**Background**

Pianists of different heights share benches in homes, schools and practice rooms. Music shops want a low-priced, height-adjustable piano bench for one player, with a padded seat on four legs. The player stands up to adjust it, a few times a day, then sits. We expect to sell 20,000 a year.

**Goals**

- Seat no higher than 490 mm at its lowest, with at least 80 mm of adjustment.
- Padded area at least 480 x 280 mm.
- Carries 1,600 N anywhere on the seat without yielding or tipping.
- Stays at any height under load, with nothing to lock.
- If the control is rotary: at most 25 turns for the full range, at most 1 N m with the seat empty, and no damage from a 4 N m twist at either end of travel.
- The raised, empty seat shifts no more than 2 mm under the hand in any horizontal direction.

**Constraints**

- Whole bench, controls included, within 700 x 370 mm in plan, and at most 11 kg.
- Ships with the legs off, the body no more than 150 mm high. The buyer fits the legs with one spanner.
- Indoor use through dry winters and damp summers, 30 to 70 % relative humidity.
- Works cost at most 45 euros.
- The maker is a mid-sized furniture and fittings firm. It has welding, upholstery, turning, milling, joinery, lacquering and press work, and regular suppliers of castings, extrusions, plastic and rubber mouldings, cold-headed parts, springs, gas struts, plating, heat treatment and standard hardware.

## Design

**What the brief asks of the structure**

With the sitter in the middle, each end carries 800 N. With the sitter at one end, that end carries about 1,600 N. A sitter on the front edge also tries to roll the seat forward. Adjustment is done empty, so hand effort depends on the seat's own weight. My sums use the brief's 1,600 N and 4 N m; the load cases in design.py, 1,780 N and 5 N m, are set higher.

**1. Lifting 90 mm from a shallow body**

I set the lowest seat at 475 mm and the aprons' lower edge at 340 mm, so the legless body is 135 mm high. Between that edge and the ledge under the cushion there are 88 mm.

- An upright screw with even 80 mm of stroke and 30 mm of engagement needs 110 mm, so it would hang 22 mm below the aprons and break the 150 mm limit.
- A bought hydraulic lift would take a large share of the 45 euros.

I lay one screw lengthwise in the seat frame, with a right-hand and a left-hand thread. Its two nuts run apart and stand up two arms, each 170 mm between pivots, whose feet are pinned to the base.

**2. Keeping the sitter's weight off the nuts**

If the nuts carried the weight, 800 N would act 180 mm from the screw's support: 144 N m, or over 900 MPa in the 11.5 mm thread root. So stays, 85 mm between pivots, run from each arm's middle to a thrust block on the screw's journal. This geometry keeps the block plumb over the arm's foot, and the nut is loaded only along the screw.

The arms start at 20.3 degrees and end at 61 degrees. Thrust is greatest at the bottom: 800 / tan 20.3° = 2.2 kN an end, or 4.3 kN with the sitter at one end. It stays within the screw, and the base bears only weight.

The block stands 21 mm inside the upper plate that carries the seat. At the worst end the journal sees 1,600 x 21 = 34 N m, about 230 MPa in 11.4 mm, plus about 40 MPa of tension. C45 steel, at about 340 MPa yield, takes it.

Each arm is two strips, 24 x 6 mm, cranked out 12.6 mm to span the nut. With the sitter at one end, each strip is bent in its own plane by 1,600 x cos 20.3° x 85 / 2 = 64 N m at its middle hole. It also takes 2,030 N of thrust, which bends it sideways by 25.6 N m unless the nut props it. Strips of 4 mm would see about 810 MPa there. At 6 mm it is 115 + 21 + 269 = 405 MPa, against 500 for S500MC.

**3. A thread that holds and is quick enough**

The nuts travel 77.4 mm. Tr16 x 2 would need 39 turns. A two-start thread of 8 mm lead has an angle of 10 degrees, so the thread alone would run back. Tr16 x 4 needs 19.4 turns at 5.2 degrees, under the friction angle of about 7 degrees for greased steel.

**4. Keeping the seat level**

Sliding posts with 80 mm of stroke and 40 mm of overlap need 120 mm of height, which isn't there. Each end gets a flat scissor instead: two bars, 186 mm between end pivots, each with one fixed pivot and one sliding in a slot.

A load on the front edge, 167.5 mm from the middle line, bends each bar at its crossing by 1,600 x 167.5 / 4 = 67 N m. The bar is 28 x 2.5 mm there with an 8.1 mm hole, which gives 210 MPa. At a front corner I estimate 295 MPa, counting on help from the far end through the wooden seat frame. Without it the near bars take 1,600 x 167.5 / 2 = 134 N m each, or 420 MPa. That is too much for S355, so the bars are of S500MC. With the seat raised they also take 1,600 x 167.5 / 130 x sin 45.7° = 1,470 N lengthwise. The cranked bar's 2.65 mm step makes that bend it sideways, for about 610 MPa in all unless the rivets and the flat bar prop it.

**5. Steel only at the ends of the base**

A 2.5 mm steel tray across the base would weigh 2.8 kg. Two end brackets weigh 0.8 kg together, and the 2 kg saved keeps the bench under 11 kg. Beech aprons, 18 x 56 mm, join them.

Each bracket crosses two corners at 45 degrees. One M8 nut there pulls a leg against two apron ends, which squares it. Lips on the bracket hook into kerfs in the long aprons and take that pull.

Each leg is 40 mm square at the top and leans out below the aprons, so that the feet's centres stand plumb under the seat's edges. With the legs' outer faces plumb they would stand 20 mm further in, and the bench's own 97 N would win back only about 9 mm at the front and back and 16 mm at the ends. The lean makes a sitter over one foot pry harder at the leg's bolt: 1,600 x 45 = 72 N m each way, against 1,600 x 25 = 40 N m. About the leg's top edge, 26 mm above the bolt, that pulls on the bolt with 72 x √2 / 0.026 = 3.9 kN.

The arm's lug stands on the bracket with its eye 22 mm from the apron. At 1,600 N it pries with 35 N m. Two M6 screws in inserts, 23 mm above the bracket's lower edge, hold this with about 770 N each.

**6. A wooden frame that may swell**

The seat rails are beech, 26 x 50 mm, with glued mitres, two dowels to each and corner blocks. The cushion's 12 mm plywood board lies in a rebate.

Between 50 and 70 % humidity an end rail can grow 0.2 to 0.4 mm across its grain, depending on how it is sawn. Knobs that held the screw between the rails with 0.3 mm of play could jam. A 2 mm steel keeper holds it instead: a fork, screwed to the right upper plate, that stands in a groove of the knob's shank with 0.2 mm of play. Each knob is bonded last, against a 1.5 mm feeler, so it clears its rail at any length of the frame. The knob's shank turns in the steel upper plate and passes freely through a 17 mm hole in the rail.

**7. Ends of travel**

At the bottom the frame lands on the aprons. At the top each nut meets a 65 mm sleeve. A 4 N m twist gives at most 4,000 / (7 x tan 12.2°) = 2.6 kN on one nut. The 4 mm cross pins are rated at 11.2 kN.

**Making the pieces**

- Brackets, plates, bars, strips and stays: stamped sheet, zinc plated. At 40,000 or more of each a year the dies pay, and the same pieces serve both ends. Lower brackets and upper plates are pierced after forming, so their holes stay true. The keeper is a plain blank, 20,000 a year.
- Lead screw: turned from 16 mm bar, both threads timed from one cross hole.
- Nuts and thrust blocks: turned and bored free-cutting steel.
- Rivets, bushes, shanks and stay pins: cold-headed.
- Legs, aprons and rails: sawn and routed beech, lacquered. The legs come out of 60 mm squares. The seat frame is glued bare and lacquered as one.
- Knobs: turned beech. Foam and rubber pads: moulded.
- Bought: studs, bolts, nuts, washers, wood screws, inserts, circlips, spring pins, dowels and staples.

**Putting it together**

1. Weld the lugs to the brackets. Rivet the scissors to brackets and upper plates, and screw on the short aprons.
2. Run both nuts against the screw's plain middle and back them off together, so they are in step.
3. Add sleeves, thrust blocks, arms and stays. Bolt the arms to the lugs.
4. Hook on the long aprons and screw them down.
5. Lower the finished seat frame over the lift and screw the upper plates to it.
6. Push in the knob shanks and pin them. Drop the keeper into its groove, drive the right plate's last two screws through it, and bond the knobs.
7. Drop in the upholstered cushion and screw it from below.
8. Fit studs and pads to the legs. The buyer bolts the legs on.

**Check against the brief**

- Lowest seat and range: met, 475 mm (at most 490) and 89.9 mm (at least 80).
- Padded area: met, 529 x 309 mm against 480 x 280.
- 1,600 N without tipping: met. The feet's centres lie under the frame's edges, 277.5 and 167.5 mm from the middle, and the padding ends 13 mm inside them. The bench's own 97 N adds 97 x 167.5 / 1,600 = 10 mm at the front and back, and more at the ends.
- 1,600 N without yielding: to be tested, above all the legs' bolts, which the lean bends more. Their hold in the beech, and the bracket's corners, must first be worked out for 3.9 kN. On paper the arm strips reach 405 MPa against 500, but a cranked scissor bar up to 610. Unless rivets, flat bar and far end can be shown to bring it under 500, that bar must be thicker.
- Holds its height: met by the angles in 3; the margin depends on the grease. With the thrust faces' friction the screw holds down to a coefficient of about 0.05.
- Turns: met, 19.4 of at most 25.
- Knob torque: to be tested. Even if the whole bench's 97 N were lifted, thread and thrust faces would need about 0.6 N m. The knobs stand clear of the end rails, so swelling doesn't add to it.
- 4 N m at the stops: to be tested; the pins have ample margin.
- 2 mm of shift: missed lengthwise. I estimate 1.5 to 1.8 mm, but up to 2.4 mm if all the play adds up. Knobs bearing on the end rails would make each figure 2 x 0.3 - 0.2 = 0.4 mm larger. Front to back it is to be tested; the scissors' play lets the front edge rock by an estimated 0.8 mm. The easy fits in arms and stays cause most of the lengthwise shift, and prevent binding. Closer fits that still don't bind must be worked out. The nuts' forks also have 1.2 mm of side play, to allow for scatter in the bends.
- Plan size: met, 630 x 365 mm within 700 x 370.
- Mass: met, specified at 9.05 kg and estimated at 9.9 kg as built, under the 11 allowed.
- Body height and one spanner: met, 135 mm (at most 150) and 13 mm across flats.
- Humidity: to be tested, above all the knobs' bond. From 30 to 70 % an end rail can swell about 0.7 mm, and the knobs stand 1.5 mm clear of it.
- Works cost: not costed. Stamped sheet, common end pieces, standard hardware and the plain screw lift serve it, but whether it keeps to 45 euros must be worked out before release.

The model that follows doesn't yet have the closer fits or a thicker cranked bar. Please don't release it without the fits, nor without that bar unless it is shown not to be needed.

design.py (build123d, millimetres) builds the pieces and their assembly, and ends with product, the parts list, where each made piece names the folder of its shop programs. Its other words: bodies: what moves as one, the first standing still; joins: how the copies of a body hold; joints: a tree, each at 0 in the pose drawn; flexible: thin and springy; stops: copies that meet at the end of a range; loops: pins that close a linkage; couples: gears, screws, belts and cables; order: each copy with the way it comes from, and how far; show: about six seconds of the product at work; seat: steadied by a rider; carries: the load of its use; yearly: how many are made in a year; spec: the ratings, loads, sizes and flows of such a product; lead: screwed in along its way. Part 1 of 2:

FILE: design.py
"""Height-adjustable piano bench, drawn with the seat at its lowest."""
from math import asin, cos, degrees, radians, sin, sqrt, tan

from build123d import *


SIDES = (1, -1)

# Seat frame
SEAT_L, SEAT_W, SEAT_Z, STROKE = 555, 335, 475, 90
FRAME_Z, RAIL_H, RAIL_R, CORNER_R, EDGE_R = 396, 50, 10, 2, 1.5
RAIL_T = 26
REBATE_W, REBATE_H = 13.5, 18  # takes the cushion
INNER_X, INNER_Y = SEAT_L / 2 - RAIL_T, SEAT_W / 2 - RAIL_T  # inner faces of rails and aprons
LEDGE = RAIL_H - REBATE_H
DOWEL_D, DOWEL_L, DOWEL_IN, DOWEL_DEEP, DOWEL_ZS = 6, 30, 7, 14, (8, 22)  # two to a mitre
DOWEL_HOLE_LONG, DOWEL_HOLE_END = DOWEL_DEEP + 1, DOWEL_L - DOWEL_DEEP + 1
BLOCK, BLOCK_LAND, BLOCK_H = 22, 5, 28  # corner block
BLOCK_SECTION = [(0, 0), (BLOCK, 0), (BLOCK, BLOCK_LAND), (BLOCK_LAND, BLOCK), (0, BLOCK)]

# Base
OVERHANG, LEG, LEG_END, LEG_L, LEG_STRAIGHT, LEG_TOP_R = 5, 40, 30, 388, 70, 1.2
LEG_X, LEG_Y = SEAT_L / 2 - OVERHANG - LEG, SEAT_W / 2 - OVERHANG - LEG  # a leg's inner corner
LEG_CHAMFER, LEG_CHAMFER_L = 8, 52  # clears the lower bracket
APRON_H = 56
APRON_T = 18
BASE_Z = FRAME_Z - APRON_H / 2  # middle of aprons, lower brackets and studs
FOOT_D, FOOT_H, FOOT_R = 23, 6, 3
FOOT_AT = LEG + OVERHANG  # plumb under the seat's edges
STEM_D, STEM_TIP, STEM_L, STEM_BORE = 8.8, 8.6, 10, 8  # the foot's stem
STUD_D, STUD_L, STUD_OUT, STUD_PILOT, STUD_HOLE = 8, 60, 24, 6, 9  # hanger bolt M8
STEM_BORE_L, STUD_PILOT_L = STEM_L + 2, STUD_L - STUD_OUT + 2
WASHER_T, SPLIT_T = 1.6, 2  # ISO 7089 and DIN 127 for M8

# Cushion
COVER_T, HEM, CLOTH_T, BOARD_T, CUSHION_PLAY = 1, 25, 0.5, 12, 0.5
CUSHION_L, CUSHION_W = (2 * (half + REBATE_W - CUSHION_PLAY) for half in (INNER_X, INNER_Y))
CUSHION_R, CROWN_W = 6, 70  # corner radius; width of the rounded border
CLOTH_L, CLOTH_W = CUSHION_L - 8, CUSHION_W - 8
BOARD_Z = FRAME_Z + LEDGE + CLOTH_T + COVER_T
CROWN_H = SEAT_Z - BOARD_Z - BOARD_T
STAPLE_IN, STAPLE_XS, STAPLE_YS = 18, (-210, *range(-150, 151, 50), 210), range(-100, 101, 50)
ANGLE_T, ANGLE_W, ANGLE_LEG, ANGLE_X, ANGLE_HOLE, ANGLE_PITCH = 1.5, 36, 22, 180, 10, 20  # board bracket

# Wood screws, DIN 7996
SCREW_D, SCREW_L, SHORT_SCREW_L, SCREW_HOLE, PILOT_D, PILOT_L = 4, 16, 12, 4.5, 2.8, 14
PLATE_SCREW_D, PLATE_SCREW_L, PLATE_SCREW_HOLE, PLATE_PILOT_D, PLATE_PILOT_L = 5, 25, 5.5, 3.5, 23  # the seat hangs on these

# Knob
SPINDLE_Z, KNOB_D, KNOB_L, KNOB_FACE, KNOB_R = FRAME_Z + 18, 63, 36, 50, 3
NECK_D, NECK_L = 30, 2
KNOB_GAP = 1.5  # room for the end rail to swell; the knob goes on last, against a feeler, so the gap holds at any length of the frame
KNOB_X = SEAT_L / 2 + KNOB_GAP
KNOB_BORE, KNOB_BORE_L = 12.1, 28  # leaves a bond line round the shank

# Lead screw and nuts: Tr16 x 4 7H/7e, ISO 2904. Greased, the lead angle of 5.2 degrees still locks itself; with the thrust blocks' friction it keeps the height.
THREAD_D, PITCH, FLANK, CREST_GAP = 16, 4, 15, 0.25
GROOVE_FLOOR = 1.4  # gives pitch diameters of 13.74 on the screw and 14.26 in the nuts
PLAIN, THREAD_FROM, THREAD_TO = 49, 57, 157  # from the middle
SPINDLE_END = INNER_X - 1  # the screw passes between the end rails of the finished frame
JOURNAL_D, JOURNAL_HOLE = 11.4, 11.5
PLAY, SIDE_PLAY = 0.1, 0.3  # across and along the pins of pivots and slots
CORE_D, ROOT_D = THREAD_D - PITCH, THREAD_D - PITCH - 2 * CREST_GAP
BARREL_D, BARREL_L, NUT_FLAT, NUT_CHAMFER = 23, 28, 9, 1  # either flat can meet the stop sleeve
TRUNNION_D, TRUNNION_CHAMFER = 8, 0.5
CLIP_D, CLIP_T, CLIP_GROOVE, CLIP_EDGE = 7.6, 0.8, 0.9, 1.8  # DIN 471 for an 8 mm shaft

# On each journal, from the thread outward: stop sleeve, thrust block and the socket of a knob's shank.
# The shank comes in through end rail and upper plate, runs in the plate, and is pinned inside the frame.
SLEEVE_D, SLEEVE_WALL, SLEEVE_L, SLEEVE_SINK = 18, 3, 65, 14  # the length sets the top of the stroke
THRUST_L, THRUST_H, THRUST_W = 16, 20, 20  # along the screw, upright and across
SOCKET_D, SOCKET_L, SOCKET_DEEP, SOCKET_OUT, RAIL_BORE = 16, 20, 14, 11.5, 17  # it stands so far out of the plate
SHANK_D, SHANK_L, KNURL_L = 12, 68, 24
KEY_D, KEY_W, KEY_AT = 11, 3, SHANK_L - KNURL_L / 2  # a groove in the knurl, which the knob's epoxy fills
SHANK_PROFILE = [(0, SOCKET_DEEP), (JOURNAL_HOLE / 2, SOCKET_DEEP), (JOURNAL_HOLE / 2, 0), (SOCKET_D / 2 - 0.5, 0), (SOCKET_D / 2, 0.5), (SOCKET_D / 2, SOCKET_L),
                 (SHANK_D / 2, SOCKET_L + SOCKET_D - SHANK_D), (SHANK_D / 2, SHANK_L - 1), (SHANK_D / 2 - 0.5, SHANK_L), (0, SHANK_L)]
PIN_D, PIN_AT = 4, 5.5  # from the socket's mouth; both ends lie open to a punch

# Lower bracket and upper plate: x up, y along the bench's end, z inward from the wood
SHEET_T, BEND_R = 2.5, 4
BRACKET_H, CORNER, WING = 50, 33, 36  # the ends cross the corners and run on along the long aprons
LIP, KERF_W, KERF_DEEP = 8, 5, 9  # each wing ends in a lip, which hands the leg stud's pull to a kerf in the apron
KERF_X = INNER_X - CORNER - WING  # the wall that the lip bears on
# The lug's load pries the bracket off the middle of the short apron, where M6 screws in inserts hold it, and twists the apron's ends off the bracket's lower edge.
ROOT_SCREWS, ROOT_HOLE, INSERT_PILOT, INSERT_PILOT_L = [(-2, s * 13) for s in SIDES], 6.6, 9.5, 15  # the insert's pilot in hardwood
BRACKET_SCREWS = [(-16, s * y) for y in (74, 96) for s in SIDES]
WING_SCREWS, WING_HOLE = (-14, 14), CORNER + 20
LUG_W, LUG_T, LUG_CORNER = 24, 3, 1.5
LUG_AT, LUG_OUT = (LUG_W - BRACKET_H) / 2, SHEET_T + SOCKET_OUT + THRUST_L / 2  # its eye is plumb under the thrust block
LUG_L = LUG_OUT - SHEET_T
WING_SEATS = [Location((x, s * INNER_Y, WING_HOLE), (s * 90, 0, 0)) for s in SIDES for x in WING_SCREWS]
STUD_SEATS = [Location((0, s * (INNER_Y - CORNER / 2), CORNER / 2), (s * 45, 0, 0)) for s in SIDES]
PLATE_Z, PLATE_H, PLATE_L = FRAME_Z + 15, 30, 236
PLATE_SCREWS = [(x, s * y) for x, y in ((4, 22), (0, 110)) for s in SIDES]
# The keeper lies under the first two screws of the right plate. Its fork stands in a groove of the knob's shank and holds the lead screw lengthwise.
KEEPER_T, KEEPER_H, KEEPER_L, KEEPER_X, KEEPER_FORK = 2, 17, 53, 5.5, 14.6
KEEPER_GROOVE_D, KEEPER_GROOVE_W = 14, KEEPER_T + 2 * PLAY
BOSS_D, BOSS_H, SHEET_CORNER = 14, 4, 3  # embosses make room for the rivets' heads

# Scissors
BAR_L, PIVOT_Y = 186, -90
BAR_W, BAR_MID, BAR_TIP, BAR_TIP_R = 28, 26, 18, 8  # widest at the crossing, where a sitter on the front edge bends it most
BAR_END = (BAR_L + BAR_TIP) / 2 + 1
JOGGLE_AT, JOGGLE_ANGLE, JOGGLE_R = 64, 20, 4
PIVOT_D, TAIL_D, TAIL_HOLE, HEAD_D, HEAD_H, UPSET_D, UPSET_H = 8, 6, 6.1, 12, 2.5, 9.5, 2  # shoulder rivet
SHOULDER_L, HEAD_R = SHEET_T + SIDE_PLAY, 1
BAR_OUT = SHEET_T + BOSS_H + SIDE_PLAY / 2
JOGGLE = SHEET_T + SIDE_PLAY / 2
BAR_RISE = PLATE_Z - BASE_Z
BAR_ANGLE = degrees(asin(BAR_RISE / BAR_L))
SLIDE_LOW, SLIDE_HIGH = (PIVOT_Y + sqrt(BAR_L**2 - (BAR_RISE + lift) ** 2) for lift in (0, STROKE))
SLOT_FROM, SLOT_TO = SLIDE_HIGH - 2, SLIDE_LOW + 1  # the rivets reach neither end
SLOT_Y, SLOT_L = (SLOT_FROM + SLOT_TO) / 2, SLOT_TO - SLOT_FROM

# Lift arms and stays. A stay, half as long as its arm, runs from the arm's middle to the thrust block. It keeps the seat
# plumb over the lug and takes the sitter's weight to the end of the screw, so that the nut loads the screw only along its axis.
ARM_L, ARM_W, ARM_T, ARM_BEND_R, CRANK_AT, CRANK_ANGLE = 170, 24, 6, 8, 30, 20
STAY_L, STAY_W, STAY_T = ARM_L / 2, 18, 3
BUSH_D, BUSH_L, BUSH_BORE = 12, 4, 8.2  # an M8 bolt clamps the strips on the bush that turns in the lug
ARM_HOLE = 8.4  # for that bolt, ISO 273 fine
LINK_HOLE = TRUNNION_D + 0.15  # punched pivot holes of strips and stays, free on a headed, hardened and plated pin
FORK_PLAY = 1.2  # of the nut in its fork, and of the fork between the circlips: room for the scatter of both cranks
STAY_HEAD_D, STAY_HEAD_H = 13, 3  # head of the stay pin
CRANK = (BARREL_L + FORK_PLAY - BUSH_L) / 2
NUT_CLIP, STAY_CLIP = BARREL_L / 2 + ARM_T + FORK_PLAY, THRUST_W / 2 + STAY_T + SIDE_PLAY  # where the circlips' grooves begin
STAY_PIN_CLIP = STAY_CLIP + SIDE_PLAY  # room for the scatter of seven layers
LUG_X, LUG_Z = INNER_X - LUG_OUT, BASE_Z + LUG_AT
SHANK_X, SLEEVE_X = LUG_X + THRUST_L / 2, LUG_X - THRUST_L / 2 - SLEEVE_L
ARM_ANGLE = degrees(asin((SPINDLE_Z - LUG_Z) / ARM_L))
NUT_X, NUT_X_HIGH = LUG_X - ARM_L * cos(radians(ARM_ANGLE)), SLEEVE_X - NUT_FLAT
FIRST_GROOVE = THREAD_FROM - 1.5 * PITCH + (NUT_X - THREAD_FROM) % PITCH  # in step with the nut
FULL_TURN = 360 * (NUT_X_HIGH - NUT_X) / PITCH

# Middle lines (y, z) of the bent pieces
MID, SKEW = SHEET_T / 2, SHEET_T / 2 * tan(radians(22.5))
BRACKET_HALF = [(INNER_Y - CORNER - SKEW, MID), (INNER_Y - MID, CORNER + SKEW), (INNER_Y - MID, CORNER + WING + MID), (INNER_Y + LIP, CORNER + WING + MID)]
BRACKET_LINE = [(-y, z) for y, z in BRACKET_HALF[::-1]] + BRACKET_HALF
BAR_HALF = [(JOGGLE_AT, MID), (JOGGLE_AT + JOGGLE / tan(radians(JOGGLE_ANGLE)), MID - JOGGLE), (BAR_L / 2, MID - JOGGLE)]
BAR_LINE = [(-y, z) for y, z in BAR_HALF[::-1]] + BAR_HALF
ARM_LINE = [(0, ARM_T / 2 + CRANK), (CRANK_AT, ARM_T / 2 + CRANK), (CRANK_AT + CRANK / tan(radians(CRANK_ANGLE)), ARM_T / 2), (ARM_L, ARM_T / 2)]
ANGLE_LINE = [(ANGLE_T / 2, ANGLE_LEG), (ANGLE_T / 2, ANGLE_T / 2), (ANGLE_LEG, ANGLE_T / 2)]

# Pilot holes (x, z) in the inner faces
ANGLE_XS = [s * ANGLE_X + k * ANGLE_PITCH / 2 for s in SIDES for k in SIDES]
LONG_APRON_PILOTS = [(s * (INNER_X - WING_HOLE), z) for s in SIDES for z in WING_SCREWS]
SHORT_APRON_PILOTS, INSERT_PILOTS = ([(y, z) for z, y in screws] for screws in (BRACKET_SCREWS, ROOT_SCREWS))
LONG_RAIL_PILOTS = [(x, LEDGE - ANGLE_HOLE) for x in ANGLE_XS]
END_RAIL_PILOTS = [(y, PLATE_Z - FRAME_Z + z) for z, y in PLATE_SCREWS]
BOARD_PILOTS = [(x, s * (INNER_Y - ANGLE_HOLE)) for x in ANGLE_XS for s in SIDES]
BOARD_PILOT_L = SHORT_SCREW_L - ANGLE_T - CLOTH_T - COVER_T + 0.5

UP, DOWN = (Align.CENTER, Align.CENTER, Align.MIN), (Align.CENTER, Align.CENTER, Align.MAX)
INNER_FACE = Plane(origin=(0, 0, 0), x_dir=(1, 0, 0), z_dir=(0, 1, 0))


def pilots(points, d=PILOT_D, depth=PILOT_L):
    """Holes at (x, z) in the inner face, y = 0, of a rail or apron."""
    with Locations(*[INNER_FACE * Pos(x, -z) for x, z in points]):
        Hole(d / 2, depth)


def bent(line, width, thickness, radius):
    """A strip, wide along x, that follows a middle line in y and z."""
    with BuildPart() as strip:
        with BuildSketch(Plane.YZ):
            with BuildLine():
                FilletPolyline(*line, radius=radius + thickness / 2)
            trace(line_width=thickness)
        extrude(amount=width / 2, both=True)
    return strip.part


# ---- Base

STUD_SEAT = Plane(origin=(LEG_CHAMFER / 2, LEG_CHAMFER / 2, BASE_Z - FOOT_H), x_dir=(0, 0, 1), z_dir=(-1, -1, 0))


def make_leg():
    """The top's inner corner is on the z axis; below the straight top the leg leans out to its foot."""
    stop = LEG_L - LEG_CHAMFER_L
    with BuildPart() as leg:
        for z, size, at in ((0, LEG_END, FOOT_AT), (LEG_L - LEG_STRAIGHT, LEG, LEG / 2), (LEG_L, LEG, LEG / 2)):
            with BuildSketch(Plane.XY.offset(z)), Locations((at, at)):
                RectangleRounded(size, size, EDGE_R)
        loft(ruled=True)
        fillet(leg.faces().sort_by(Axis.Z)[-1].edges(), LEG_TOP_R)
        with BuildSketch(Plane.XY.offset(stop)):  # stopped chamfer
            Polygon((0, 0), (LEG_CHAMFER, 0), (0, LEG_CHAMFER), align=None)
        extrude(amount=LEG_CHAMFER_L, mode=Mode.SUBTRACT)
        with Locations(Location((0, 0, stop), (0, 90, 0))):
            Cone(LEG_CHAMFER, 0, LEG_CHAMFER, align=UP, mode=Mode.SUBTRACT)
        with Locations(STUD_SEAT):
            Hole(STUD_PILOT / 2, STUD_PILOT_L)
        with Locations((FOOT_AT, FOOT_AT)):
            Hole(STEM_BORE / 2, STEM_BORE_L)
    return leg.part


def make_foot_pad():
    with BuildPart() as foot:
        Cone(FOOT_D / 2 - 0.5, FOOT_D / 2, FOOT_H, align=DOWN)
        fillet(foot.faces().sort_by(Axis.Z)[0].edges(), FOOT_R)
        Cone(STEM_D / 2, STEM_TIP / 2, STEM_L, align=UP)
        chamfer(foot.faces().sort_by(Axis.Z)[-1].edges(), 1)
    return foot.part


def apron(half, holes):
    with BuildPart() as rail:
        with BuildSketch(Plane.YZ), Locations((-APRON_T / 2, 0)):
            RectangleRounded(APRON_T, APRON_H, EDGE_R)
        extrude(amount=half, both=True)
        pilots(holes)
    return rail.part


def make_long_apron():
    with BuildPart() as long_apron:
        add(apron(LEG_X, LONG_APRON_PILOTS))
        with BuildSketch() as kerfs:  # one edge is rounded for the lip's bend
            with BuildLine():
                Polyline((KERF_X + BEND_R, 0), (KERF_X - KERF_W, 0), (KERF_X - KERF_W, -KERF_DEEP), (KERF_X, -KERF_DEEP), (KERF_X, -BEND_R))
                RadiusArc((KERF_X, -BEND_R), (KERF_X + BEND_R, 0), BEND_R)
            make_face()
            mirror(about=Plane.YZ)
        extrude(kerfs.sketch, amount=APRON_H / 2, both=True, mode=Mode.SUBTRACT)
    return long_apron.part


def make_short_apron():
    with BuildPart() as short_apron:
        add(apron(LEG_Y, SHORT_APRON_PILOTS))
        pilots(INSERT_PILOTS, INSERT_PILOT, INSERT_PILOT_L)
    return short_apron.part


# ---- Seat


def rail(half):
    """A mitred rail whose inner face, y = 0, is 2 x half long."""
    with BuildPart() as mitred:
        with BuildSketch(Plane.YZ) as section:
            Rectangle(RAIL_T, RAIL_H, align=(Align.MAX, Align.MIN))
            fillet(section.vertices().group_by(Axis.Y)[0], EDGE_R)
            fillet(section.vertices().group_by(Axis.Y)[-1].sort_by(Axis.X)[0], RAIL_R)
            with Locations((0, LEDGE)):
                Rectangle(REBATE_W, REBATE_H, align=(Align.MAX, Align.MIN), mode=Mode.SUBTRACT)
        extrude(amount=half + RAIL_T, both=True)
        with BuildSketch():
            RectangleRounded(2 * (half + RAIL_T), 2 * RAIL_T, CORNER_R)
            Polygon((-half - RAIL_T, -RAIL_T), (half + RAIL_T, -RAIL_T), (half, 0), (-half, 0), align=None, mode=Mode.INTERSECT)
        extrude(amount=RAIL_H, mode=Mode.INTERSECT)
    return mitred.part


def make_long_rail():
    with BuildPart() as long_rail:
        add(rail(INNER_X))
        pilots(LONG_RAIL_PILOTS)
        pilots([(s * (INNER_X + DOWEL_IN), z) for s in SIDES for z in DOWEL_ZS], DOWEL_D, DOWEL_IN + DOWEL_HOLE_LONG)
    return long_rail.part


def make_end_rail():
    with BuildPart() as end_rail:
        add(rail(INNER_Y))
        pilots(END_RAIL_PILOTS, PLATE_PILOT_D, PLATE_PILOT_L)
        pilots([(0, SPINDLE_Z - FRAME_Z)], RAIL_BORE, RAIL_T)
        with Locations(*[Location((s * (INNER_Y + DOWEL_IN), -DOWEL_IN, z), (0, 90, 0)) for s in SIDES for z in DOWEL_ZS]):
            Hole(DOWEL_D / 2, DOWEL_HOLE_END)
    return end_rail.part


def make_corner_block():
    with BuildPart() as block:
        with BuildSketch():
            Polygon(*BLOCK_SECTION, align=None)
        extrude(amount=BLOCK_H)
    return block.part


def make_seat_board():
    with BuildPart() as board:
        with BuildSketch():
            RectangleRounded(CUSHION_L - 2 * COVER_T, CUSHION_W - 2 * COVER_T, CUSHION_R - COVER_T)
        extrude(amount=BOARD_T)
        with Locations(*BOARD_PILOTS):
            Hole(PILOT_D / 2, BOARD_PILOT_L)
    return board.part


def crown(under):
    """The cushion above the board, so far under the cover's face: its border is a quarter ellipse."""
    with BuildPart() as pad:
        for angle in range(0, 91, 15):
            inset = CROWN_W - (CROWN_W - under) * cos(radians(angle))
            with BuildSketch(Plane.XY.offset(BOARD_T + (CROWN_H - under) * sin(radians(angle)))):
                RectangleRounded(CUSHION_L - 2 * inset, CUSHION_W - 2 * inset, CUSHION_R - under + (inset - under) / 2)
        loft()
    return pad.part


def make_foam():
    return crown(COVER_T)


def make_cover():
    with BuildPart() as cover:
        add(crown(0))
        add(crown(COVER_T), mode=Mode.SUBTRACT)
        with BuildSketch(Plane.XY.offset(BOARD_T)):
            RectangleRounded(CUSHION_L, CUSHION_W, CUSHION_R)
            RectangleRounded(CUSHION_L - 2 * COVER_T, CUSHION_W - 2 * COVER_T, CUSHION_R - COVER_T, mode=Mode.SUBTRACT)
        extrude(amount=-BOARD_T)
        with BuildSketch():  # hem under the board
            RectangleRounded(CUSHION_L, CUSHION_W, CUSHION_R)
            RectangleRounded(CUSHION_L - 2 * HEM, CUSHION_W - 2 * HEM, CUSHION_R, mode=Mode.SUBTRACT)
        extrude(amount=-COVER_T)
    return cover.part


def make_dust_cloth():
    with BuildPart() as cloth:
        with BuildSketch():
            RectangleRounded(CLOTH_L, CLOTH_W, CUSHION_R)
            with Locations(*BOARD_PILOTS):
                Circle(SCREW_HOLE / 2, mode=Mode.SUBTRACT)
        extrude(amount=CLOTH_T)
    return cloth.part

def make_board_bracket():
    with BuildPart() as bracket:
        add(bent(ANGLE_LINE, ANGLE_W, ANGLE_T, ANGLE_T))
        fillet(bracket.edges().filter_by(Axis.Z).group_by(Axis.Y)[-1] + bracket.edges().filter_by(Axis.Y).group_by(Axis.Z)[-1], SHEET_CORNER)
        with Locations(Pos(0, ANGLE_HOLE, 0), Location((0, 0, ANGLE_HOLE), (90, 0, 0))), GridLocations(ANGLE_PITCH, 0, 2, 1):
            Hole(SCREW_HOLE / 2, ANGLE_T)
    return bracket.part


# ---- Drive


def cut_thread(floor, mouth, first, turns):
    """Cuts a right-hand trapezoidal groove about z, between two radii; it crosses +x at z = first."""
    wide = GROOVE_FLOOR / 2 + abs(mouth - floor) * tan(radians(FLANK))
    with BuildPart() as turn:
        with BuildSketch(Plane.XZ):
            Polygon((floor, -GROOVE_FLOOR / 2), (mouth, -wide), (mouth, wide), (floor, GROOVE_FLOOR / 2), align=None)
        with BuildLine():
            Helix(PITCH, PITCH, (THREAD_D - PITCH / 2) / 2)
        sweep(is_frenet=True)
    with Locations(*[(0, 0, first + k * PITCH) for k in range(turns)]):
        add(turn.part, mode=Mode.SUBTRACT)

def make_lead_screw():
    """Right-hand thread toward +z, left-hand toward -z. Both are timed from the cross hole in the middle, so the seat lies level."""
    step = (THREAD_D - JOURNAL_D) / 2
    with BuildPart() as screw:
        with BuildSketch(Plane.XZ):
            Polygon((0, 0), (THREAD_D / 2, 0), (THREAD_D / 2, PLAIN - step), (JOURNAL_D / 2, PLAIN), (JOURNAL_D / 2, THREAD_FROM),
                    (THREAD_D / 2, THREAD_FROM + step), (THREAD_D / 2, THREAD_TO - step), (JOURNAL_D / 2, THREAD_TO),
                    (JOURNAL_D / 2, SPINDLE_END - 1), (JOURNAL_D / 2 - 1, SPINDLE_END), (0, SPINDLE_END), align=None)
        revolve(axis=Axis.Z)
        cut_thread(ROOT_D / 2, THREAD_D / 2 + 0.5, FIRST_GROOVE, (THREAD_TO - THREAD_FROM) // PITCH + 2)
        with Locations(*[Location((0, 0, z), (0, 90, 0)) for z in (0, SHANK_X + PIN_AT)]):
            Hole(PIN_D / 2, THREAD_D)
        mirror(about=Plane.XY)
    return screw.part


def trunnion(groove):
    """A pivot along +y, with a circlip groove that begins at y = groove."""
    r, end = TRUNNION_D / 2, groove + CLIP_GROOVE + CLIP_EDGE
    with BuildPart() as pivot:
        with BuildSketch():
            Polygon((0, 0), (r, 0), (r, groove), (CLIP_D / 2, groove), (CLIP_D / 2, groove + CLIP_GROOVE), (r, groove + CLIP_GROOVE),
                    (r, end - TRUNNION_CHAMFER), (r - TRUNNION_CHAMFER, end), (0, end), align=None)
        revolve(axis=Axis.Y)
    return pivot.part


def make_right_nut():
    with BuildPart() as nut:
        Cylinder(BARREL_D / 2, BARREL_L, rotation=(90, 0, 0))
        chamfer(nut.edges().filter_by(GeomType.CIRCLE), NUT_CHAMFER)
        with PolarLocations(0, 2):
            add(trunnion(NUT_CLIP))
        Box(2 * BARREL_D, 2 * BARREL_L, 2 * NUT_FLAT, mode=Mode.INTERSECT)
        with Locations(Pos(0, 0, NUT_FLAT), Location((0, 0, -NUT_FLAT), (180, 0, 0))):
            CounterSinkHole(CORE_D / 2, THREAD_D / 2, NUT_FLAT, 90)
        cut_thread(THREAD_D / 2 + CREST_GAP, CORE_D / 2 - 0.5, -3 * PITCH, 6)
    return nut.part


def make_left_nut():
    with BuildPart() as nut:
        add(make_right_nut())
        mirror(about=Plane.XZ, mode=Mode.REPLACE)
    return nut.part


def make_stop_sleeve():
    """Either countersink seats on the thread's end when the seat is drawn down."""
    with BuildPart() as sleeve:
        Cylinder(SLEEVE_D / 2, SLEEVE_L, align=UP)
        with Locations(Pos(0, 0, SLEEVE_L), Rot(180, 0, 0)):
            CounterSinkHole(SLEEVE_D / 2 - SLEEVE_WALL, SLEEVE_SINK / 2, SLEEVE_L, 90)
    return sleeve.part


def make_thrust_block():
    with BuildPart() as block:
        Box(THRUST_H, THRUST_W, THRUST_L)
        with PolarLocations(0, 2):
            add(trunnion(STAY_CLIP))
        Hole(JOURNAL_HOLE / 2)
    return block.part


def make_knob_shank():
    """The socket's mouth, z = 0, bears on the thrust block; the far end is knurled and grooved for the knob."""
    with BuildPart() as shank:
        with BuildSketch(Plane.XZ):
            Polygon(*SHANK_PROFILE, align=None)
            with Locations((SHANK_D / 2, KEY_AT)):
                Rectangle(SHANK_D - KEY_D, KEY_W, mode=Mode.SUBTRACT)
            with Locations((SOCKET_D / 2, SOCKET_OUT - KEEPER_T / 2)):  # for the keeper
                Rectangle(SOCKET_D - KEEPER_GROOVE_D, KEEPER_GROOVE_W, mode=Mode.SUBTRACT)
        revolve(axis=Axis.Z)
        with Locations(Location((0, 0, PIN_AT), (0, 90, 0))):
            Hole(PIN_D / 2, SOCKET_D)
    return shank.part


def make_knob():
    with BuildPart() as knob:
        with BuildSketch(Plane.XZ) as barrel:
            with BuildLine():
                Polyline((KNOB_FACE / 2, KNOB_L), (0, KNOB_L), (0, NECK_L), (KNOB_FACE / 2, NECK_L))
                ThreePointArc((KNOB_FACE / 2, NECK_L), (KNOB_D / 2, (NECK_L + KNOB_L) / 2), (KNOB_FACE / 2, KNOB_L))
            make_face()
            fillet(barrel.vertices().group_by(Axis.X)[-1], KNOB_R)
        revolve(axis=Axis.Z)
        Cylinder(NECK_D / 2, NECK_L, align=UP)
        Hole(KNOB_BORE / 2, KNOB_BORE_L)
    return knob.part


def make_arm_strip():
    with BuildPart() as strip:
        add(bent([(-ARM_W, ARM_LINE[0][1]), *ARM_LINE[1:-1], (ARM_L + ARM_W, ARM_T / 2)], 2 * ARM_W, ARM_T, ARM_BEND_R))
        with BuildSketch(), Locations((0, ARM_L / 2)):
            SlotCenterToCenter(ARM_L, ARM_W, rotation=90)
        extrude(amount=CRANK + ARM_T, mode=Mode.INTERSECT)
        with Locations((0, 0), (0, STAY_L)):
            Hole(LINK_HOLE / 2)
        with Locations((0, ARM_L)):
            Hole(ARM_HOLE / 2)
    return strip.part


def make_stay():
    with BuildPart() as stay:
        with BuildSketch():
            SlotCenterToCenter(STAY_L, STAY_W, rotation=90)
            with GridLocations(0, STAY_L, 1, 2):
                Circle(LINK_HOLE / 2, mode=Mode.SUBTRACT)
        extrude(amount=STAY_T)
    return stay.part


def make_stay_pin():
    """The arm's middle plane is z = 0."""
    with BuildPart() as pin:
        with Locations((0, 0, STAY_PIN_CLIP)):
            Cylinder(STAY_HEAD_D / 2, STAY_HEAD_H, align=UP)
        chamfer(pin.faces().sort_by(Axis.Z)[-1].edges(), TRUNNION_CHAMFER)
        Cylinder(TRUNNION_D / 2, STAY_PIN_CLIP, align=UP)
        add(trunnion(STAY_PIN_CLIP), rotation=(-90, 0, 0))
    return pin.part


def make_spacer_bush():
    return ring(BUSH_BORE, BUSH_D, BUSH_L)


# ---- Brackets and scissors


def boss(length):
    with BuildPart() as raised:
        with BuildSketch():
            if length:
                SlotCenterToCenter(length, BOSS_D + 2 * BOSS_H, rotation=90)
            else:
                Circle(BOSS_D / 2 + BOSS_H)
        extrude(amount=BOSS_H, taper=45)
    return raised.part


def emboss_guide():
    """The raised seat of the fixed pivot and the raised slot, alike in bracket and plate."""
    for z, mode in ((SHEET_T, Mode.ADD), (0, Mode.SUBTRACT)):
        for y, length in ((PIVOT_Y, 0), (SLOT_Y, SLOT_L)):
            add(Pos(0, y, z) * boss(length), mode=mode)


def pierce_guide():
    with BuildSketch() as holes:
        with Locations((0, PIVOT_Y)):
            Circle((PIVOT_D + PLAY) / 2)
        with Locations((0, SLOT_Y)):
            SlotCenterToCenter(SLOT_L, PIVOT_D + PLAY, rotation=90)
    extrude(holes.sketch, amount=SHEET_T + BOSS_H, mode=Mode.SUBTRACT)


def make_lower_bracket():
    with BuildPart() as bracket:
        add(bent(BRACKET_LINE, BRACKET_H, SHEET_T, BEND_R))
        tips = bracket.edges().filter_by(Axis.Z).group_by(Axis.Y)
        fillet(tips[0] + tips[-1], SHEET_CORNER)
        emboss_guide()
        pierce_guide()
        with Locations(*BRACKET_SCREWS, *WING_SEATS):
            Hole(SCREW_HOLE / 2, SHEET_T + 1)
        with Locations(*ROOT_SCREWS):
            Hole(ROOT_HOLE / 2, SHEET_T + 1)
        with Locations(*STUD_SEATS):
            Hole(STUD_HOLE / 2, SHEET_T + 1)
    return bracket.part


def make_lug():
    """The eye is at the origin, the welded root toward -y."""
    with BuildPart() as lug:
        with BuildSketch() as outline:
            Rectangle(LUG_W, LUG_L, align=(Align.CENTER, Align.MAX))
            fillet(outline.vertices().group_by(Axis.Y)[0], LUG_CORNER)
            Circle(LUG_W / 2)
            Circle((BUSH_D + PLAY) / 2, mode=Mode.SUBTRACT)
        extrude(amount=LUG_T)
    return lug.part


def make_upper_plate():
    with BuildPart() as plate:
        with BuildSketch():
            RectangleRounded(PLATE_H, PLATE_L, SHEET_CORNER)
            with Locations(*PLATE_SCREWS):
                Circle(PLATE_SCREW_HOLE / 2, mode=Mode.SUBTRACT)
            with Locations((SPINDLE_Z - PLATE_Z, 0)):
                Circle((SOCKET_D + PLAY) / 2, mode=Mode.SUBTRACT)
        extrude(amount=SHEET_T)
        emboss_guide()
        pierce_guide()
    return plate.part


def make_keeper():
    """A fork, open downward, in the upper plate's x and y."""
    with BuildPart() as keeper:
        with BuildSketch():
            with Locations((KEEPER_X, 0)):
                RectangleRounded(KEEPER_H, KEEPER_L, SHEET_CORNER)
            with Locations((SPINDLE_Z - PLATE_Z, 0)):
                Circle(KEEPER_FORK / 2, mode=Mode.SUBTRACT)
                Rectangle(PLATE_H, KEEPER_FORK, align=(Align.MAX, Align.CENTER), mode=Mode.SUBTRACT)
            with Locations(*PLATE_SCREWS[:2]):
                Circle(PLATE_SCREW_HOLE / 2, mode=Mode.SUBTRACT)
        extrude(amount=KEEPER_T)
    return keeper.part


def bar_outline():
    half = [(BAR_TIP / 2, -BAR_END), (BAR_W / 2, -BAR_MID / 2), (BAR_W / 2, BAR_MID / 2), (BAR_TIP / 2, BAR_END)]
    with BuildSketch() as outline:
        Polygon(*half, *[(-x, -y) for x, y in half], align=None)
        rows = outline.vertices().group_by(Axis.Y)
        fillet(rows[0] + rows[-1], BAR_TIP_R)
    return outline.sketch


def make_flat_bar():
    with BuildPart() as bar:
        with BuildSketch():
            add(bar_outline())
            Circle((PIVOT_D + PLAY) / 2, mode=Mode.SUBTRACT)
            with GridLocations(0, BAR_L, 1, 2):
                Circle(TAIL_HOLE / 2, mode=Mode.SUBTRACT)
        extrude(amount=SHEET_T)
    return bar.part


def make_cranked_bar():
    """Its middle steps over the flat bar."""
    end = (BAR_L / 2 + BAR_W, MID - JOGGLE)
    with BuildPart() as bar:
        add(bent([(-end[0], end[1]), *BAR_LINE[1:-1], end], 2 * BAR_W, SHEET_T, JOGGLE_R))
        with BuildSketch():
            add(bar_outline())
            with GridLocations(0, BAR_L / 2, 1, 3):
                Circle(TAIL_HOLE / 2, mode=Mode.SUBTRACT)
        extrude(amount=2 * SHEET_T, both=True, mode=Mode.INTERSECT)
    return bar.part


def make_shoulder_rivet(tail=0):
    """The shoulder ends at z = 0. As upset, filling the hole in its bar, or, before that, with a straight tail."""
    with BuildPart() as rivet:
        with Locations((0, 0, -SHOULDER_L)):
            Cylinder(HEAD_D / 2, HEAD_H, align=DOWN)
        fillet(rivet.faces().sort_by(Axis.Z)[0].edges(), HEAD_R)
        Cylinder(PIVOT_D / 2, SHOULDER_L, align=DOWN)
        Cylinder((TAIL_D if tail else TAIL_HOLE) / 2, tail or SHEET_T, align=UP)
        if not tail:
            with Locations((0, 0, SHEET_T)):
                Cylinder(UPSET_D / 2, UPSET_H, align=UP)
            fillet(rivet.faces().sort_by(Axis.Z)[-1].edges(), HEAD_R)
    return rivet.part


# ---- Standard parts


def ring(bore, outside, thickness):
    with BuildPart() as washer:
        Cylinder(outside / 2, thickness, align=UP)
        Hole(bore / 2)
    return washer.part


def make_wood_screw(d=SCREW_D, length=SCREW_L):
    with BuildPart() as screw:
        Cylinder(d, 0.7 * d, align=UP)
        fillet(screw.faces().sort_by(Axis.Z)[-1].edges(), 0.45 * d)
        with Locations((0, 0, 0.7 * d)):  # cross recess
            Box(d, 0.9, 3.6, mode=Mode.SUBTRACT)
            Box(0.9, d, 3.6, mode=Mode.SUBTRACT)
        Cylinder(d / 2, length - d, align=DOWN)
        with Locations((0, 0, -length)):
            Cone(0.2, d / 2, d, align=UP)
    return screw.part


def make_short_screw():
    return make_wood_screw(SCREW_D, SHORT_SCREW_L)


def make_plate_screw():
    return make_wood_screw(PLATE_SCREW_D, PLATE_SCREW_L)


def make_root_screw():
    with BuildPart() as screw:
        with BuildSketch(Plane.XZ):
            with BuildLine():
                Polyline((2.1, 3.3), (0, 3.3), (0, -16), (2.4, -16), (3, -15.4), (3, 0), (5.25, 0), (5.25, 0.5))
                RadiusArc((5.25, 0.5), (2.1, 3.3), -5.6)
            make_face()
        revolve(axis=Axis.Z)
        with BuildSketch(Plane.XY.offset(3.3)):
            RegularPolygon(4 / 2, 6, major_radius=False)
        extrude(amount=-2.1, mode=Mode.SUBTRACT)
    return screw.part


def make_insert():
    core, outside, length, lead = 8.5, 12, 13, 3.5
    with BuildPart() as insert:
        with BuildSketch(Plane.XZ):
            rings = [(d / 2, k * lead - length + z) for k in range(3) for d, z in ((core, 0.6), (outside, 1.5), (core, 2))]
            Polygon((3, 0), (3, -length), (core / 2 - 0.5, -length), *rings, (core / 2, 0), align=None)
        revolve(axis=Axis.Z)
        with BuildSketch():
            RegularPolygon(3.1, 6, major_radius=False)
        extrude(amount=-4, mode=Mode.SUBTRACT)
    return insert.part


def make_leg_stud():
    with BuildPart() as stud:
        Cylinder(STUD_D / 2, STUD_OUT, align=UP)
        chamfer(stud.faces().sort_by(Axis.Z)[-1].edges(), 0.75)
        Cylinder(STUD_D / 2, STUD_L - STUD_OUT - STUD_D, align=DOWN)
        with Locations((0, 0, STUD_OUT - STUD_L)):
            Cone(1, STUD_D / 2, STUD_D, align=UP)
    return stud.part


def make_washer():
    return ring(8.4, 16, WASHER_T)


def make_split_washer():
    with BuildPart() as washer:
        add(ring(8.8, 14.8, SPLIT_T))
        with Locations(Location((6, 0, SPLIT_T / 2), (30, 0, 0))):
            Box(6, 0.5, 4 * SPLIT_T, mode=Mode.SUBTRACT)
    return washer.part


def hexagon(height):
    """For a 13 mm spanner."""
    with BuildPart() as prism:
        with BuildSketch():
            RegularPolygon(13 / 2, 6, major_radius=False)
        extrude(amount=height)
    return prism.part


def make_leg_nut():
    with BuildPart() as nut:
        add(hexagon(6.8))
        Hole(STUD_D / 2)
    return nut.part


def make_lock_nut():
    with BuildPart() as nut:
        add(make_leg_nut())
        with Locations((0, 0, 6.8)):  # the nylon ring's crown
            Cone(6.1, 5.2, 2.4, align=UP)
        Hole(STUD_D / 2)
    return nut.part


def make_arm_bolt():
    with BuildPart() as bolt:
        add(hexagon(5.3))
        Cylinder(STUD_D / 2, 30, align=DOWN)
        chamfer(bolt.faces().sort_by(Axis.Z)[0].edges(), 0.6)
    return bolt.part


def make_circlip():
    with BuildPart() as clip:
        with BuildSketch():
            with Locations((0, 0.3)):
                Circle(5)
            with Locations((-2.1, -4.5), (2.1, -4.5)):  # lugs
                RectangleRounded(2.4, 4.4, 0.5)
            with Locations((-2.1, -5.4), (2.1, -5.4)):
                Circle(0.6, mode=Mode.SUBTRACT)
            Circle(CLIP_D / 2, mode=Mode.SUBTRACT)
            Rectangle(1.8, CLIP_D, align=(Align.CENTER, Align.MAX), mode=Mode.SUBTRACT)
        extrude(amount=CLIP_T)
    return clip.part


def make_spring_pin():
    with BuildPart() as pin:
        Cylinder(PIN_D / 2, SOCKET_D, align=DOWN)
        chamfer(pin.edges().filter_by(GeomType.CIRCLE), 0.75, 0.4)
        Hole(PIN_D / 2 - 0.8)
        with Locations((0, -PIN_D / 2, 0)):
            Box(0.48, PIN_D, SOCKET_D, align=DOWN, mode=Mode.SUBTRACT)
    return pin.part


def make_dowel():
    with BuildPart() as dowel:
        Cylinder(DOWEL_D / 2, DOWEL_L)
        chamfer(dowel.edges().filter_by(GeomType.CIRCLE), 1)
        with PolarLocations(DOWEL_D / 2, 12, start_angle=15):  # glue flutes
            Cylinder(0.4, DOWEL_L, mode=Mode.SUBTRACT)
    return dowel.part


def make_staple():
    crown_l, leg, wire = 12.8, 8, 0.65
    with BuildPart() as staple:
        with Locations((0, 0, wire)):
            Box(crown_l, 0.95, leg, align=DOWN)
        Box(crown_l - 2 * wire, 1, leg, align=DOWN, mode=Mode.SUBTRACT)
    return staple.part


# ---- Places. The left end is the right end turned half round.

HALVES = [Rot(0, 0, 0), Rot(0, 0, 180)]
INWARD = Plane(origin=(INNER_X, 0, 0), x_dir=(0, 0, 1), z_dir=(-1, 0, 0)).location
BRACKETS = [half * INWARD * Pos(BASE_Z, 0, 0) for half in HALVES]
PLATES = [half * INWARD * Pos(PLATE_Z, 0, 0) for half in HALVES]
CROSSINGS = [bracket * Pos(BAR_RISE / 2, (PIVOT_Y + SLIDE_LOW) / 2, BAR_OUT) for bracket in BRACKETS]
RIVET_SEATS = [Pos(0, PIVOT_Y, BAR_OUT), Pos(BAR_RISE, SLIDE_LOW, BAR_OUT), Pos(BAR_RISE / 2, (PIVOT_Y + SLIDE_LOW) / 2, BAR_OUT + JOGGLE),
               Pos(BAR_RISE, PIVOT_Y, BAR_OUT), Pos(0, SLIDE_LOW, BAR_OUT)]  # two in the flat bar, three in the cranked one
SPINDLE = Location((0, 0, SPINDLE_Z), (0, 90, 0))
SHAFT_ENDS = [half * SPINDLE for half in HALVES]
ARM_SIDES, STAY_SIDES = ([half * Location((x, 0, SPINDLE_Z), (0, slope, 0)) * Rot(a, 0, 0) * Rot(0, 0, -90) for half in HALVES for a in (90, -90)]
                         for x, slope in ((NUT_X, ARM_ANGLE), (LUG_X, 180 - ARM_ANGLE)))
ARM_MIDDLES, ARM_FEET = ([side * Pos(0, y, 0) for side in ARM_SIDES[::2]] for y in (STAY_L, ARM_L))
QUARTERS = [(1, 1, 0), (-1, 1, 90), (-1, -1, 180), (1, -1, 270)]
LEGS = [Location((sx * LEG_X, sy * LEG_Y, FOOT_H), (0, 0, a)) for sx, sy, a in QUARTERS]
STUDS = [leg * STUD_SEAT.location for leg in LEGS]
STUD_GRIP = (LEG_CHAMFER - (INNER_X - LEG_X) * 2 + CORNER) / sqrt(2) + SHEET_T
ANGLES = [half * Location((s * ANGLE_X, INNER_Y, FRAME_Z + LEDGE), (180, 0, 0)) for half in HALVES for s in SIDES]

STAPLES = [half * place for half in HALVES for place in
           [Pos(x, CUSHION_W / 2 - STAPLE_IN) for x in STAPLE_XS] + [Pos(CUSHION_L / 2 - STAPLE_IN, y) * Rot(0, 0, 90) for y in STAPLE_YS]]

if __name__ == "__main__":
    leg, foot, stud, leg_nut = make_leg(), make_foot_pad(), make_leg_stud(), make_leg_nut()
    washer, split_washer = make_washer(), make_split_washer()
    long_apron, short_apron, long_rail, end_rail = make_long_apron(), make_short_apron(), make_long_rail(), make_end_rail()
    block, dowel, staple, angle = make_corner_block(), make_dowel(), make_staple(), make_board_bracket()
    bracket, plate, flat_bar, cranked_bar = make_lower_bracket(), make_upper_plate(), make_flat_bar(), make_cranked_bar()
    strip, bush, circlip, rivet = make_arm_strip(), make_spacer_bush(), make_circlip(), make_shoulder_rivet()
    lug, stay, stay_pin, arm_bolt, lock_nut = make_lug(), make_stay(), make_stay_pin(), make_arm_bolt(), make_lock_nut()
    sleeve, thrust_block, shank, knob, pin = make_stop_sleeve(), make_thrust_block(), make_knob_shank(), make_knob(), make_spring_pin()
    screw, short_screw, plate_screw, root_screw, insert = make_wood_screw(), make_short_screw(), make_plate_screw(), make_root_screw(), make_insert()
    assembly = Compound(children=[
        *[place * leg for place in LEGS],  # Leg
        *[place * Pos(FOOT_AT, FOOT_AT) * foot for place in LEGS],  # Foot pad
        *[place * stud for place in STUDS],  # Leg stud
        *[place * Pos(0, 0, STUD_GRIP) * washer for place in STUDS],  # Washer
        *[place * Pos(0, 0, STUD_GRIP + WASHER_T) * split_washer for place in STUDS],  # Split washer

        *[place * Pos(0, 0, STUD_GRIP + WASHER_T + SPLIT_T) * leg_nut for place in STUDS],  # Leg nut
        *[half * Pos(0, -INNER_Y, BASE_Z) * long_apron for half in HALVES],  # Long apron
        *[half * Location((INNER_X, 0, BASE_Z), (0, 0, 90)) * short_apron for half in HALVES],  # Short apron
        *[place * bracket for place in BRACKETS],  # Lower bracket
        *[place * Location((LUG_AT, LUG_T / 2, LUG_OUT), (90, 0, 0)) * lug for place in BRACKETS],  # Lug
        *[place * Pos(x, y, SHEET_T) * screw for place in BRACKETS for x, y in BRACKET_SCREWS],  # Wood screw
        *[place * seat * Pos(0, 0, SHEET_T) * screw for place in BRACKETS for seat in WING_SEATS],  # Wood screw
        *[place * Pos(x, y) * insert for place in BRACKETS for x, y in ROOT_SCREWS],  # Insert
        *[place * Pos(x, y, SHEET_T) * root_screw for place in BRACKETS for x, y in ROOT_SCREWS],  # Root screw
        *[place * Rot(0, 0, -BAR_ANGLE) * flat_bar for place in CROSSINGS],  # Flat bar
        *[place * Location((0, 0, JOGGLE), (0, 0, BAR_ANGLE)) * cranked_bar for place in CROSSINGS],  # Cranked bar
        *[place * seat * rivet for place in BRACKETS for seat in RIVET_SEATS],  # Shoulder rivet
        *[place * plate for place in PLATES],  # Upper plate
        PLATES[0] * Pos(0, 0, SHEET_T) * make_keeper(),  # Keeper-1
        *[place * Pos(x, y, SHEET_T + (KEEPER_T if x and place is PLATES[0] else 0)) * plate_screw for place in PLATES for x, y in PLATE_SCREWS],  # Plate screw
        SPINDLE * make_lead_screw(),  # Lead screw-1
        SHAFT_ENDS[0] * Pos(0, 0, NUT_X) * make_right_nut(),  # Right nut-1
        SHAFT_ENDS[1] * Pos(0, 0, NUT_X) * make_left_nut(),  # Left nut-1
        *[place * Pos(0, 0, SLEEVE_X) * sleeve for place in SHAFT_ENDS],  # Stop sleeve
        *[place * Pos(0, 0, LUG_X) * thrust_block for place in SHAFT_ENDS],  # Thrust block
        *[place * Pos(0, 0, SHANK_X) * shank for place in SHAFT_ENDS],  # Knob shank
        *[place * Location((SOCKET_D / 2, 0, SHANK_X + PIN_AT), (0, 90, 0)) * pin for place in SHAFT_ENDS],  # Spring pin
        *[side * Pos(0, 0, BUSH_L / 2) * strip for side in ARM_SIDES],  # Arm strip
        *[side * Pos(0, 0, NUT_CLIP) * circlip for side in ARM_SIDES],  # Circlip
        *[place * Pos(0, 0, -BUSH_L / 2) * bush for place in ARM_FEET + ARM_MIDDLES],  # Spacer bush
        *[side * Pos(0, STAY_L, BUSH_L / 2 + ARM_T) * washer for side in ARM_SIDES],  # Washer
        *[place * Pos(0, 0, BUSH_L / 2 + ARM_T) * arm_bolt for place in ARM_FEET],  # Arm bolt
        *[place * Location((0, 0, -BUSH_L / 2 - ARM_T), (180, 0, 0)) * lock_nut for place in ARM_FEET],  # Lock nut
        *[side * Pos(0, STAY_L / 2, (THRUST_W + SIDE_PLAY) / 2) * stay for side in STAY_SIDES],  # Stay
        *[side * Pos(0, 0, STAY_CLIP) * circlip for side in STAY_SIDES],  # Circlip
        *[place * stay_pin for place in ARM_MIDDLES],  # Stay pin
        *[side * Pos(0, STAY_L, STAY_PIN_CLIP) * circlip for side in STAY_SIDES[1::2]],  # Circlip
        *[place * Pos(0, 0, KNOB_X) * knob for place in SHAFT_ENDS],  # Knob
        *[half * Pos(0, -INNER_Y, FRAME_Z) * long_rail for half in HALVES],  # Long rail
        *[half * Location((INNER_X, 0, FRAME_Z), (0, 0, 90)) * end_rail for half in HALVES],  # End rail
        *[half * Location((INNER_X + DOWEL_IN, s * (INNER_Y + DOWEL_IN + DOWEL_DEEP - DOWEL_L / 2), FRAME_Z + z), (90, 0, 0)) * dowel for half in HALVES for s in SIDES for z in DOWEL_ZS],  # Dowel
        *[Location((sx * INNER_X, sy * INNER_Y, FRAME_Z + LEDGE - BLOCK_H), (0, 0, a + 180)) * block for sx, sy, a in QUARTERS],  # Corner block
        *[place * angle for place in ANGLES],  # Board bracket
        *[place * Location((k * ANGLE_PITCH / 2, ANGLE_T, ANGLE_HOLE), (-90, 0, 0)) * short_screw for place in ANGLES for k in SIDES],  # Short screw
        *[place * Pos(k * ANGLE_PITCH / 2, ANGLE_HOLE, ANGLE_T) * short_screw for place in ANGLES for k in SIDES],  # Short screw
        Pos(0, 0, BOARD_Z) * make_seat_board(),  # Seat board-1
        Pos(0, 0, BOARD_Z) * make_foam(),  # Foam-1
        Pos(0, 0, BOARD_Z) * make_cover(),  # Cover-1
        Pos(0, 0, FRAME_Z + LEDGE) * make_dust_cloth(),  # Dust cloth-1
        *[Pos(0, 0, FRAME_Z + LEDGE) * place * Rot(180, 0, 0) * staple for place in STAPLES],  # Staple
    ])


def copies(name, *numbers):
    return [f"{name}-{n}" for n in numbers]


def run(name, count, skip=0):
    """So many copies in a row, after skip such rows."""
    return copies(name, *range(skip * count + 1, (skip + 1) * count + 1))


def made(name, material, finish, **more):
    return {name: {"folder": name.lower().replace(" ", "_"), "material": material, "finish": finish, **more}}


def wood_screw(d, length, pitch, grams):
    return {"bought": f"pan head wood screw {d} x {length}, DIN 7996", "material": "zinc steel", "finish": "zinc steel", "grams": grams,
            "threads": [{"male": True, "d": d, "pitch": -pitch, "from": [0, 0, 0], "to": [0, 0, -length]}]}


def end_joints(e, side):
    """Scissor, arm and stay of one end."""
    pins = [(BRACKETS[e] * seat).position for seat in RIVET_SEATS]
    s = SIDES[e]
    return [{"name": f"{side} flat bar", "type": "hinge", "on": "base", "moves": f"{side} flat bar", "at": pins[0], "axis": [s, 0, 0]},
            {"name": f"{side} crossing", "type": "hinge", "on": f"{side} flat bar", "moves": f"{side} cranked bar", "at": pins[2], "axis": [s, 0, 0]},
            {"name": f"{side} arm", "type": "hinge", "on": "base", "moves": f"{side} arm", "at": [s * LUG_X, 0, LUG_Z], "axis": [0, s, 0]},
            {"name": f"{side} stay", "type": "hinge", "on": f"{side} arm", "moves": f"{side} stay", "at": ARM_MIDDLES[e].position, "axis": [0, s, 0]},
            {"name": f"{side} far stay", "type": "hinge", "on": f"{side} stay", "moves": f"{side} far stay", "at": ARM_MIDDLES[e].position, "axis": [0, s, 0]},
            {"name": f"{side} block", "type": "hinge", "on": f"{side} stay", "moves": f"{side} block", "at": [s * LUG_X, 0, SPINDLE_Z], "axis": [0, s, 0]}]


def end_loops(e, side):
    pins = [(BRACKETS[e] * seat).position for seat in RIVET_SEATS]
    return [{"between": ["seat", f"{side} flat bar"], "type": "slot", "at": pins[1], "axis": [1, 0, 0], "along": [0, 1, 0]},
            {"between": ["base", f"{side} cranked bar"], "type": "slot", "at": pins[4], "axis": [1, 0, 0], "along": [0, 1, 0]},
            {"between": [f"{side} block", f"{side} far stay"], "at": [SIDES[e] * LUG_X, 0, SPINDLE_Z], "axis": [0, 1, 0]},
            {"between": [f"{side} block", "spindle"], "at": [SIDES[e] * (LUG_X + THRUST_L / 2), 0, SPINDLE_Z], "axis": [1, 0, 0]},
            {"between": ["seat", "spindle"], "at": [SIDES[e] * (INNER_X - MID), 0, SPINDLE_Z], "axis": [1, 0, 0]}]


def end_unit(e, side):
    """A riveted scissor with its short apron."""
    n, inside, outside = e + 1, [-SIDES[e], 0, 0], [SIDES[e], 0, 0]
    rivets = run("Shoulder rivet", 5, e)
    return {"group": f"{side} end", "steps": [
        {"put": [f"Cranked bar-{n}"]},
        {"put": [f"Flat bar-{n}"], "from": outside, "travel": 20},
        {"put": [rivets[2]], "from": outside, "travel": 20},
        {"put": [f"@{side} bracket"], "from": outside, "travel": 90},
        {"put": [rivets[0], rivets[4]], "from": outside, "travel": 20},
        {"put": [f"Upper plate-{n}"], "from": outside, "travel": 20},
        {"put": [rivets[1], rivets[3]], "from": outside, "travel": 20},
        {"put": [f"@{side} apron"], "from": outside, "travel": 20},
        {"put": run("Root screw", 2, e) + run("Wood screw", 4, e), "from": inside, "travel": 30},
        {"put": [f"Spacer bush-{n}"], "from": [0, 1, 0], "travel": 10}]}


def arm_steps(e):
    """One strip and stay go onto nut and thrust block and take the pin; the other layers are threaded on it from the far side."""
    near, far = [0, -SIDES[e], 0], [0, SIDES[e], 0]
    n, first, second = e + 1, 2 * e + 1, 2 * e + 2
    steps = [("Arm strip", first, near), ("Circlip", first, near), ("Washer", 4 + first, near), ("Stay", first, near), ("Circlip", 4 + first, near), ("Stay pin", n, near),
             ("Spacer bush", 2 + n, far), ("Arm strip", second, far), ("Circlip", second, far),
             ("Washer", 4 + second, far), ("Stay", second, far), ("Circlip", 4 + second, far), ("Circlip", 8 + n, far)]
    return [{"put": copies(name, number), "from": way, "travel": 35} for name, number, way in steps]


def end_steps(e, side):
    """The end unit goes over the journal, and its lug between the strips."""
    return [end_unit(e, side), {"put": [f"@{side} end"], "from": [SIDES[e], 0, 0], "travel": 100},
            {"put": [f"Arm bolt-{e + 1}"], "from": [0, -SIDES[e], 0], "travel": 30},
            {"put": [f"Lock nut-{e + 1}"], "from": [0, SIDES[e], 0], "travel": 15}]


def leg_steps(n):
    inward = list(STUDS[n - 1].z_axis.direction)
    return [{"group": f"leg {n}", "steps": [{"put": [f"Leg-{n}"]},
                                            {"put": [f"Leg stud-{n}"], "from": inward, "travel": 40},
                                            {"put": [f"Foot pad-{n}"], "from": [0, 0, -1], "travel": 15}]},
            {"put": [f"@leg {n}"], "from": [-v for v in inward], "travel": 50},
            *[{"put": [f"{name}-{n}"], "from": inward, "travel": 24} for name in ("Washer", "Split washer", "Leg nut")]]


ENDS = [(0, "right"), (1, "left")]
FRONT, BACK, BELOW, ABOVE = [0, -1, 0], [0, 1, 0], [0, 0, -1], [0, 0, 1]
LACQUER, ZINC, LOAD = "#1a1b21 matte paint", "zinc steel", 1780

product = {
    "name": "Adjustable piano bench",
    "yearly": 20000,
    "pieces": {
        **made("Leg", "beech", LACQUER), **made("Long apron", "beech", LACQUER), **made("Short apron", "beech", LACQUER),
        **made("Long rail", "beech", LACQUER), **made("End rail", "beech", LACQUER), **made("Knob", "beech", LACQUER),
        **made("Corner block", "beech", LACQUER), **made("Seat board", "plywood", "plywood"),
        **made("Foam", "foam", "grey foam"),  # polyurethane, foamed in its mould
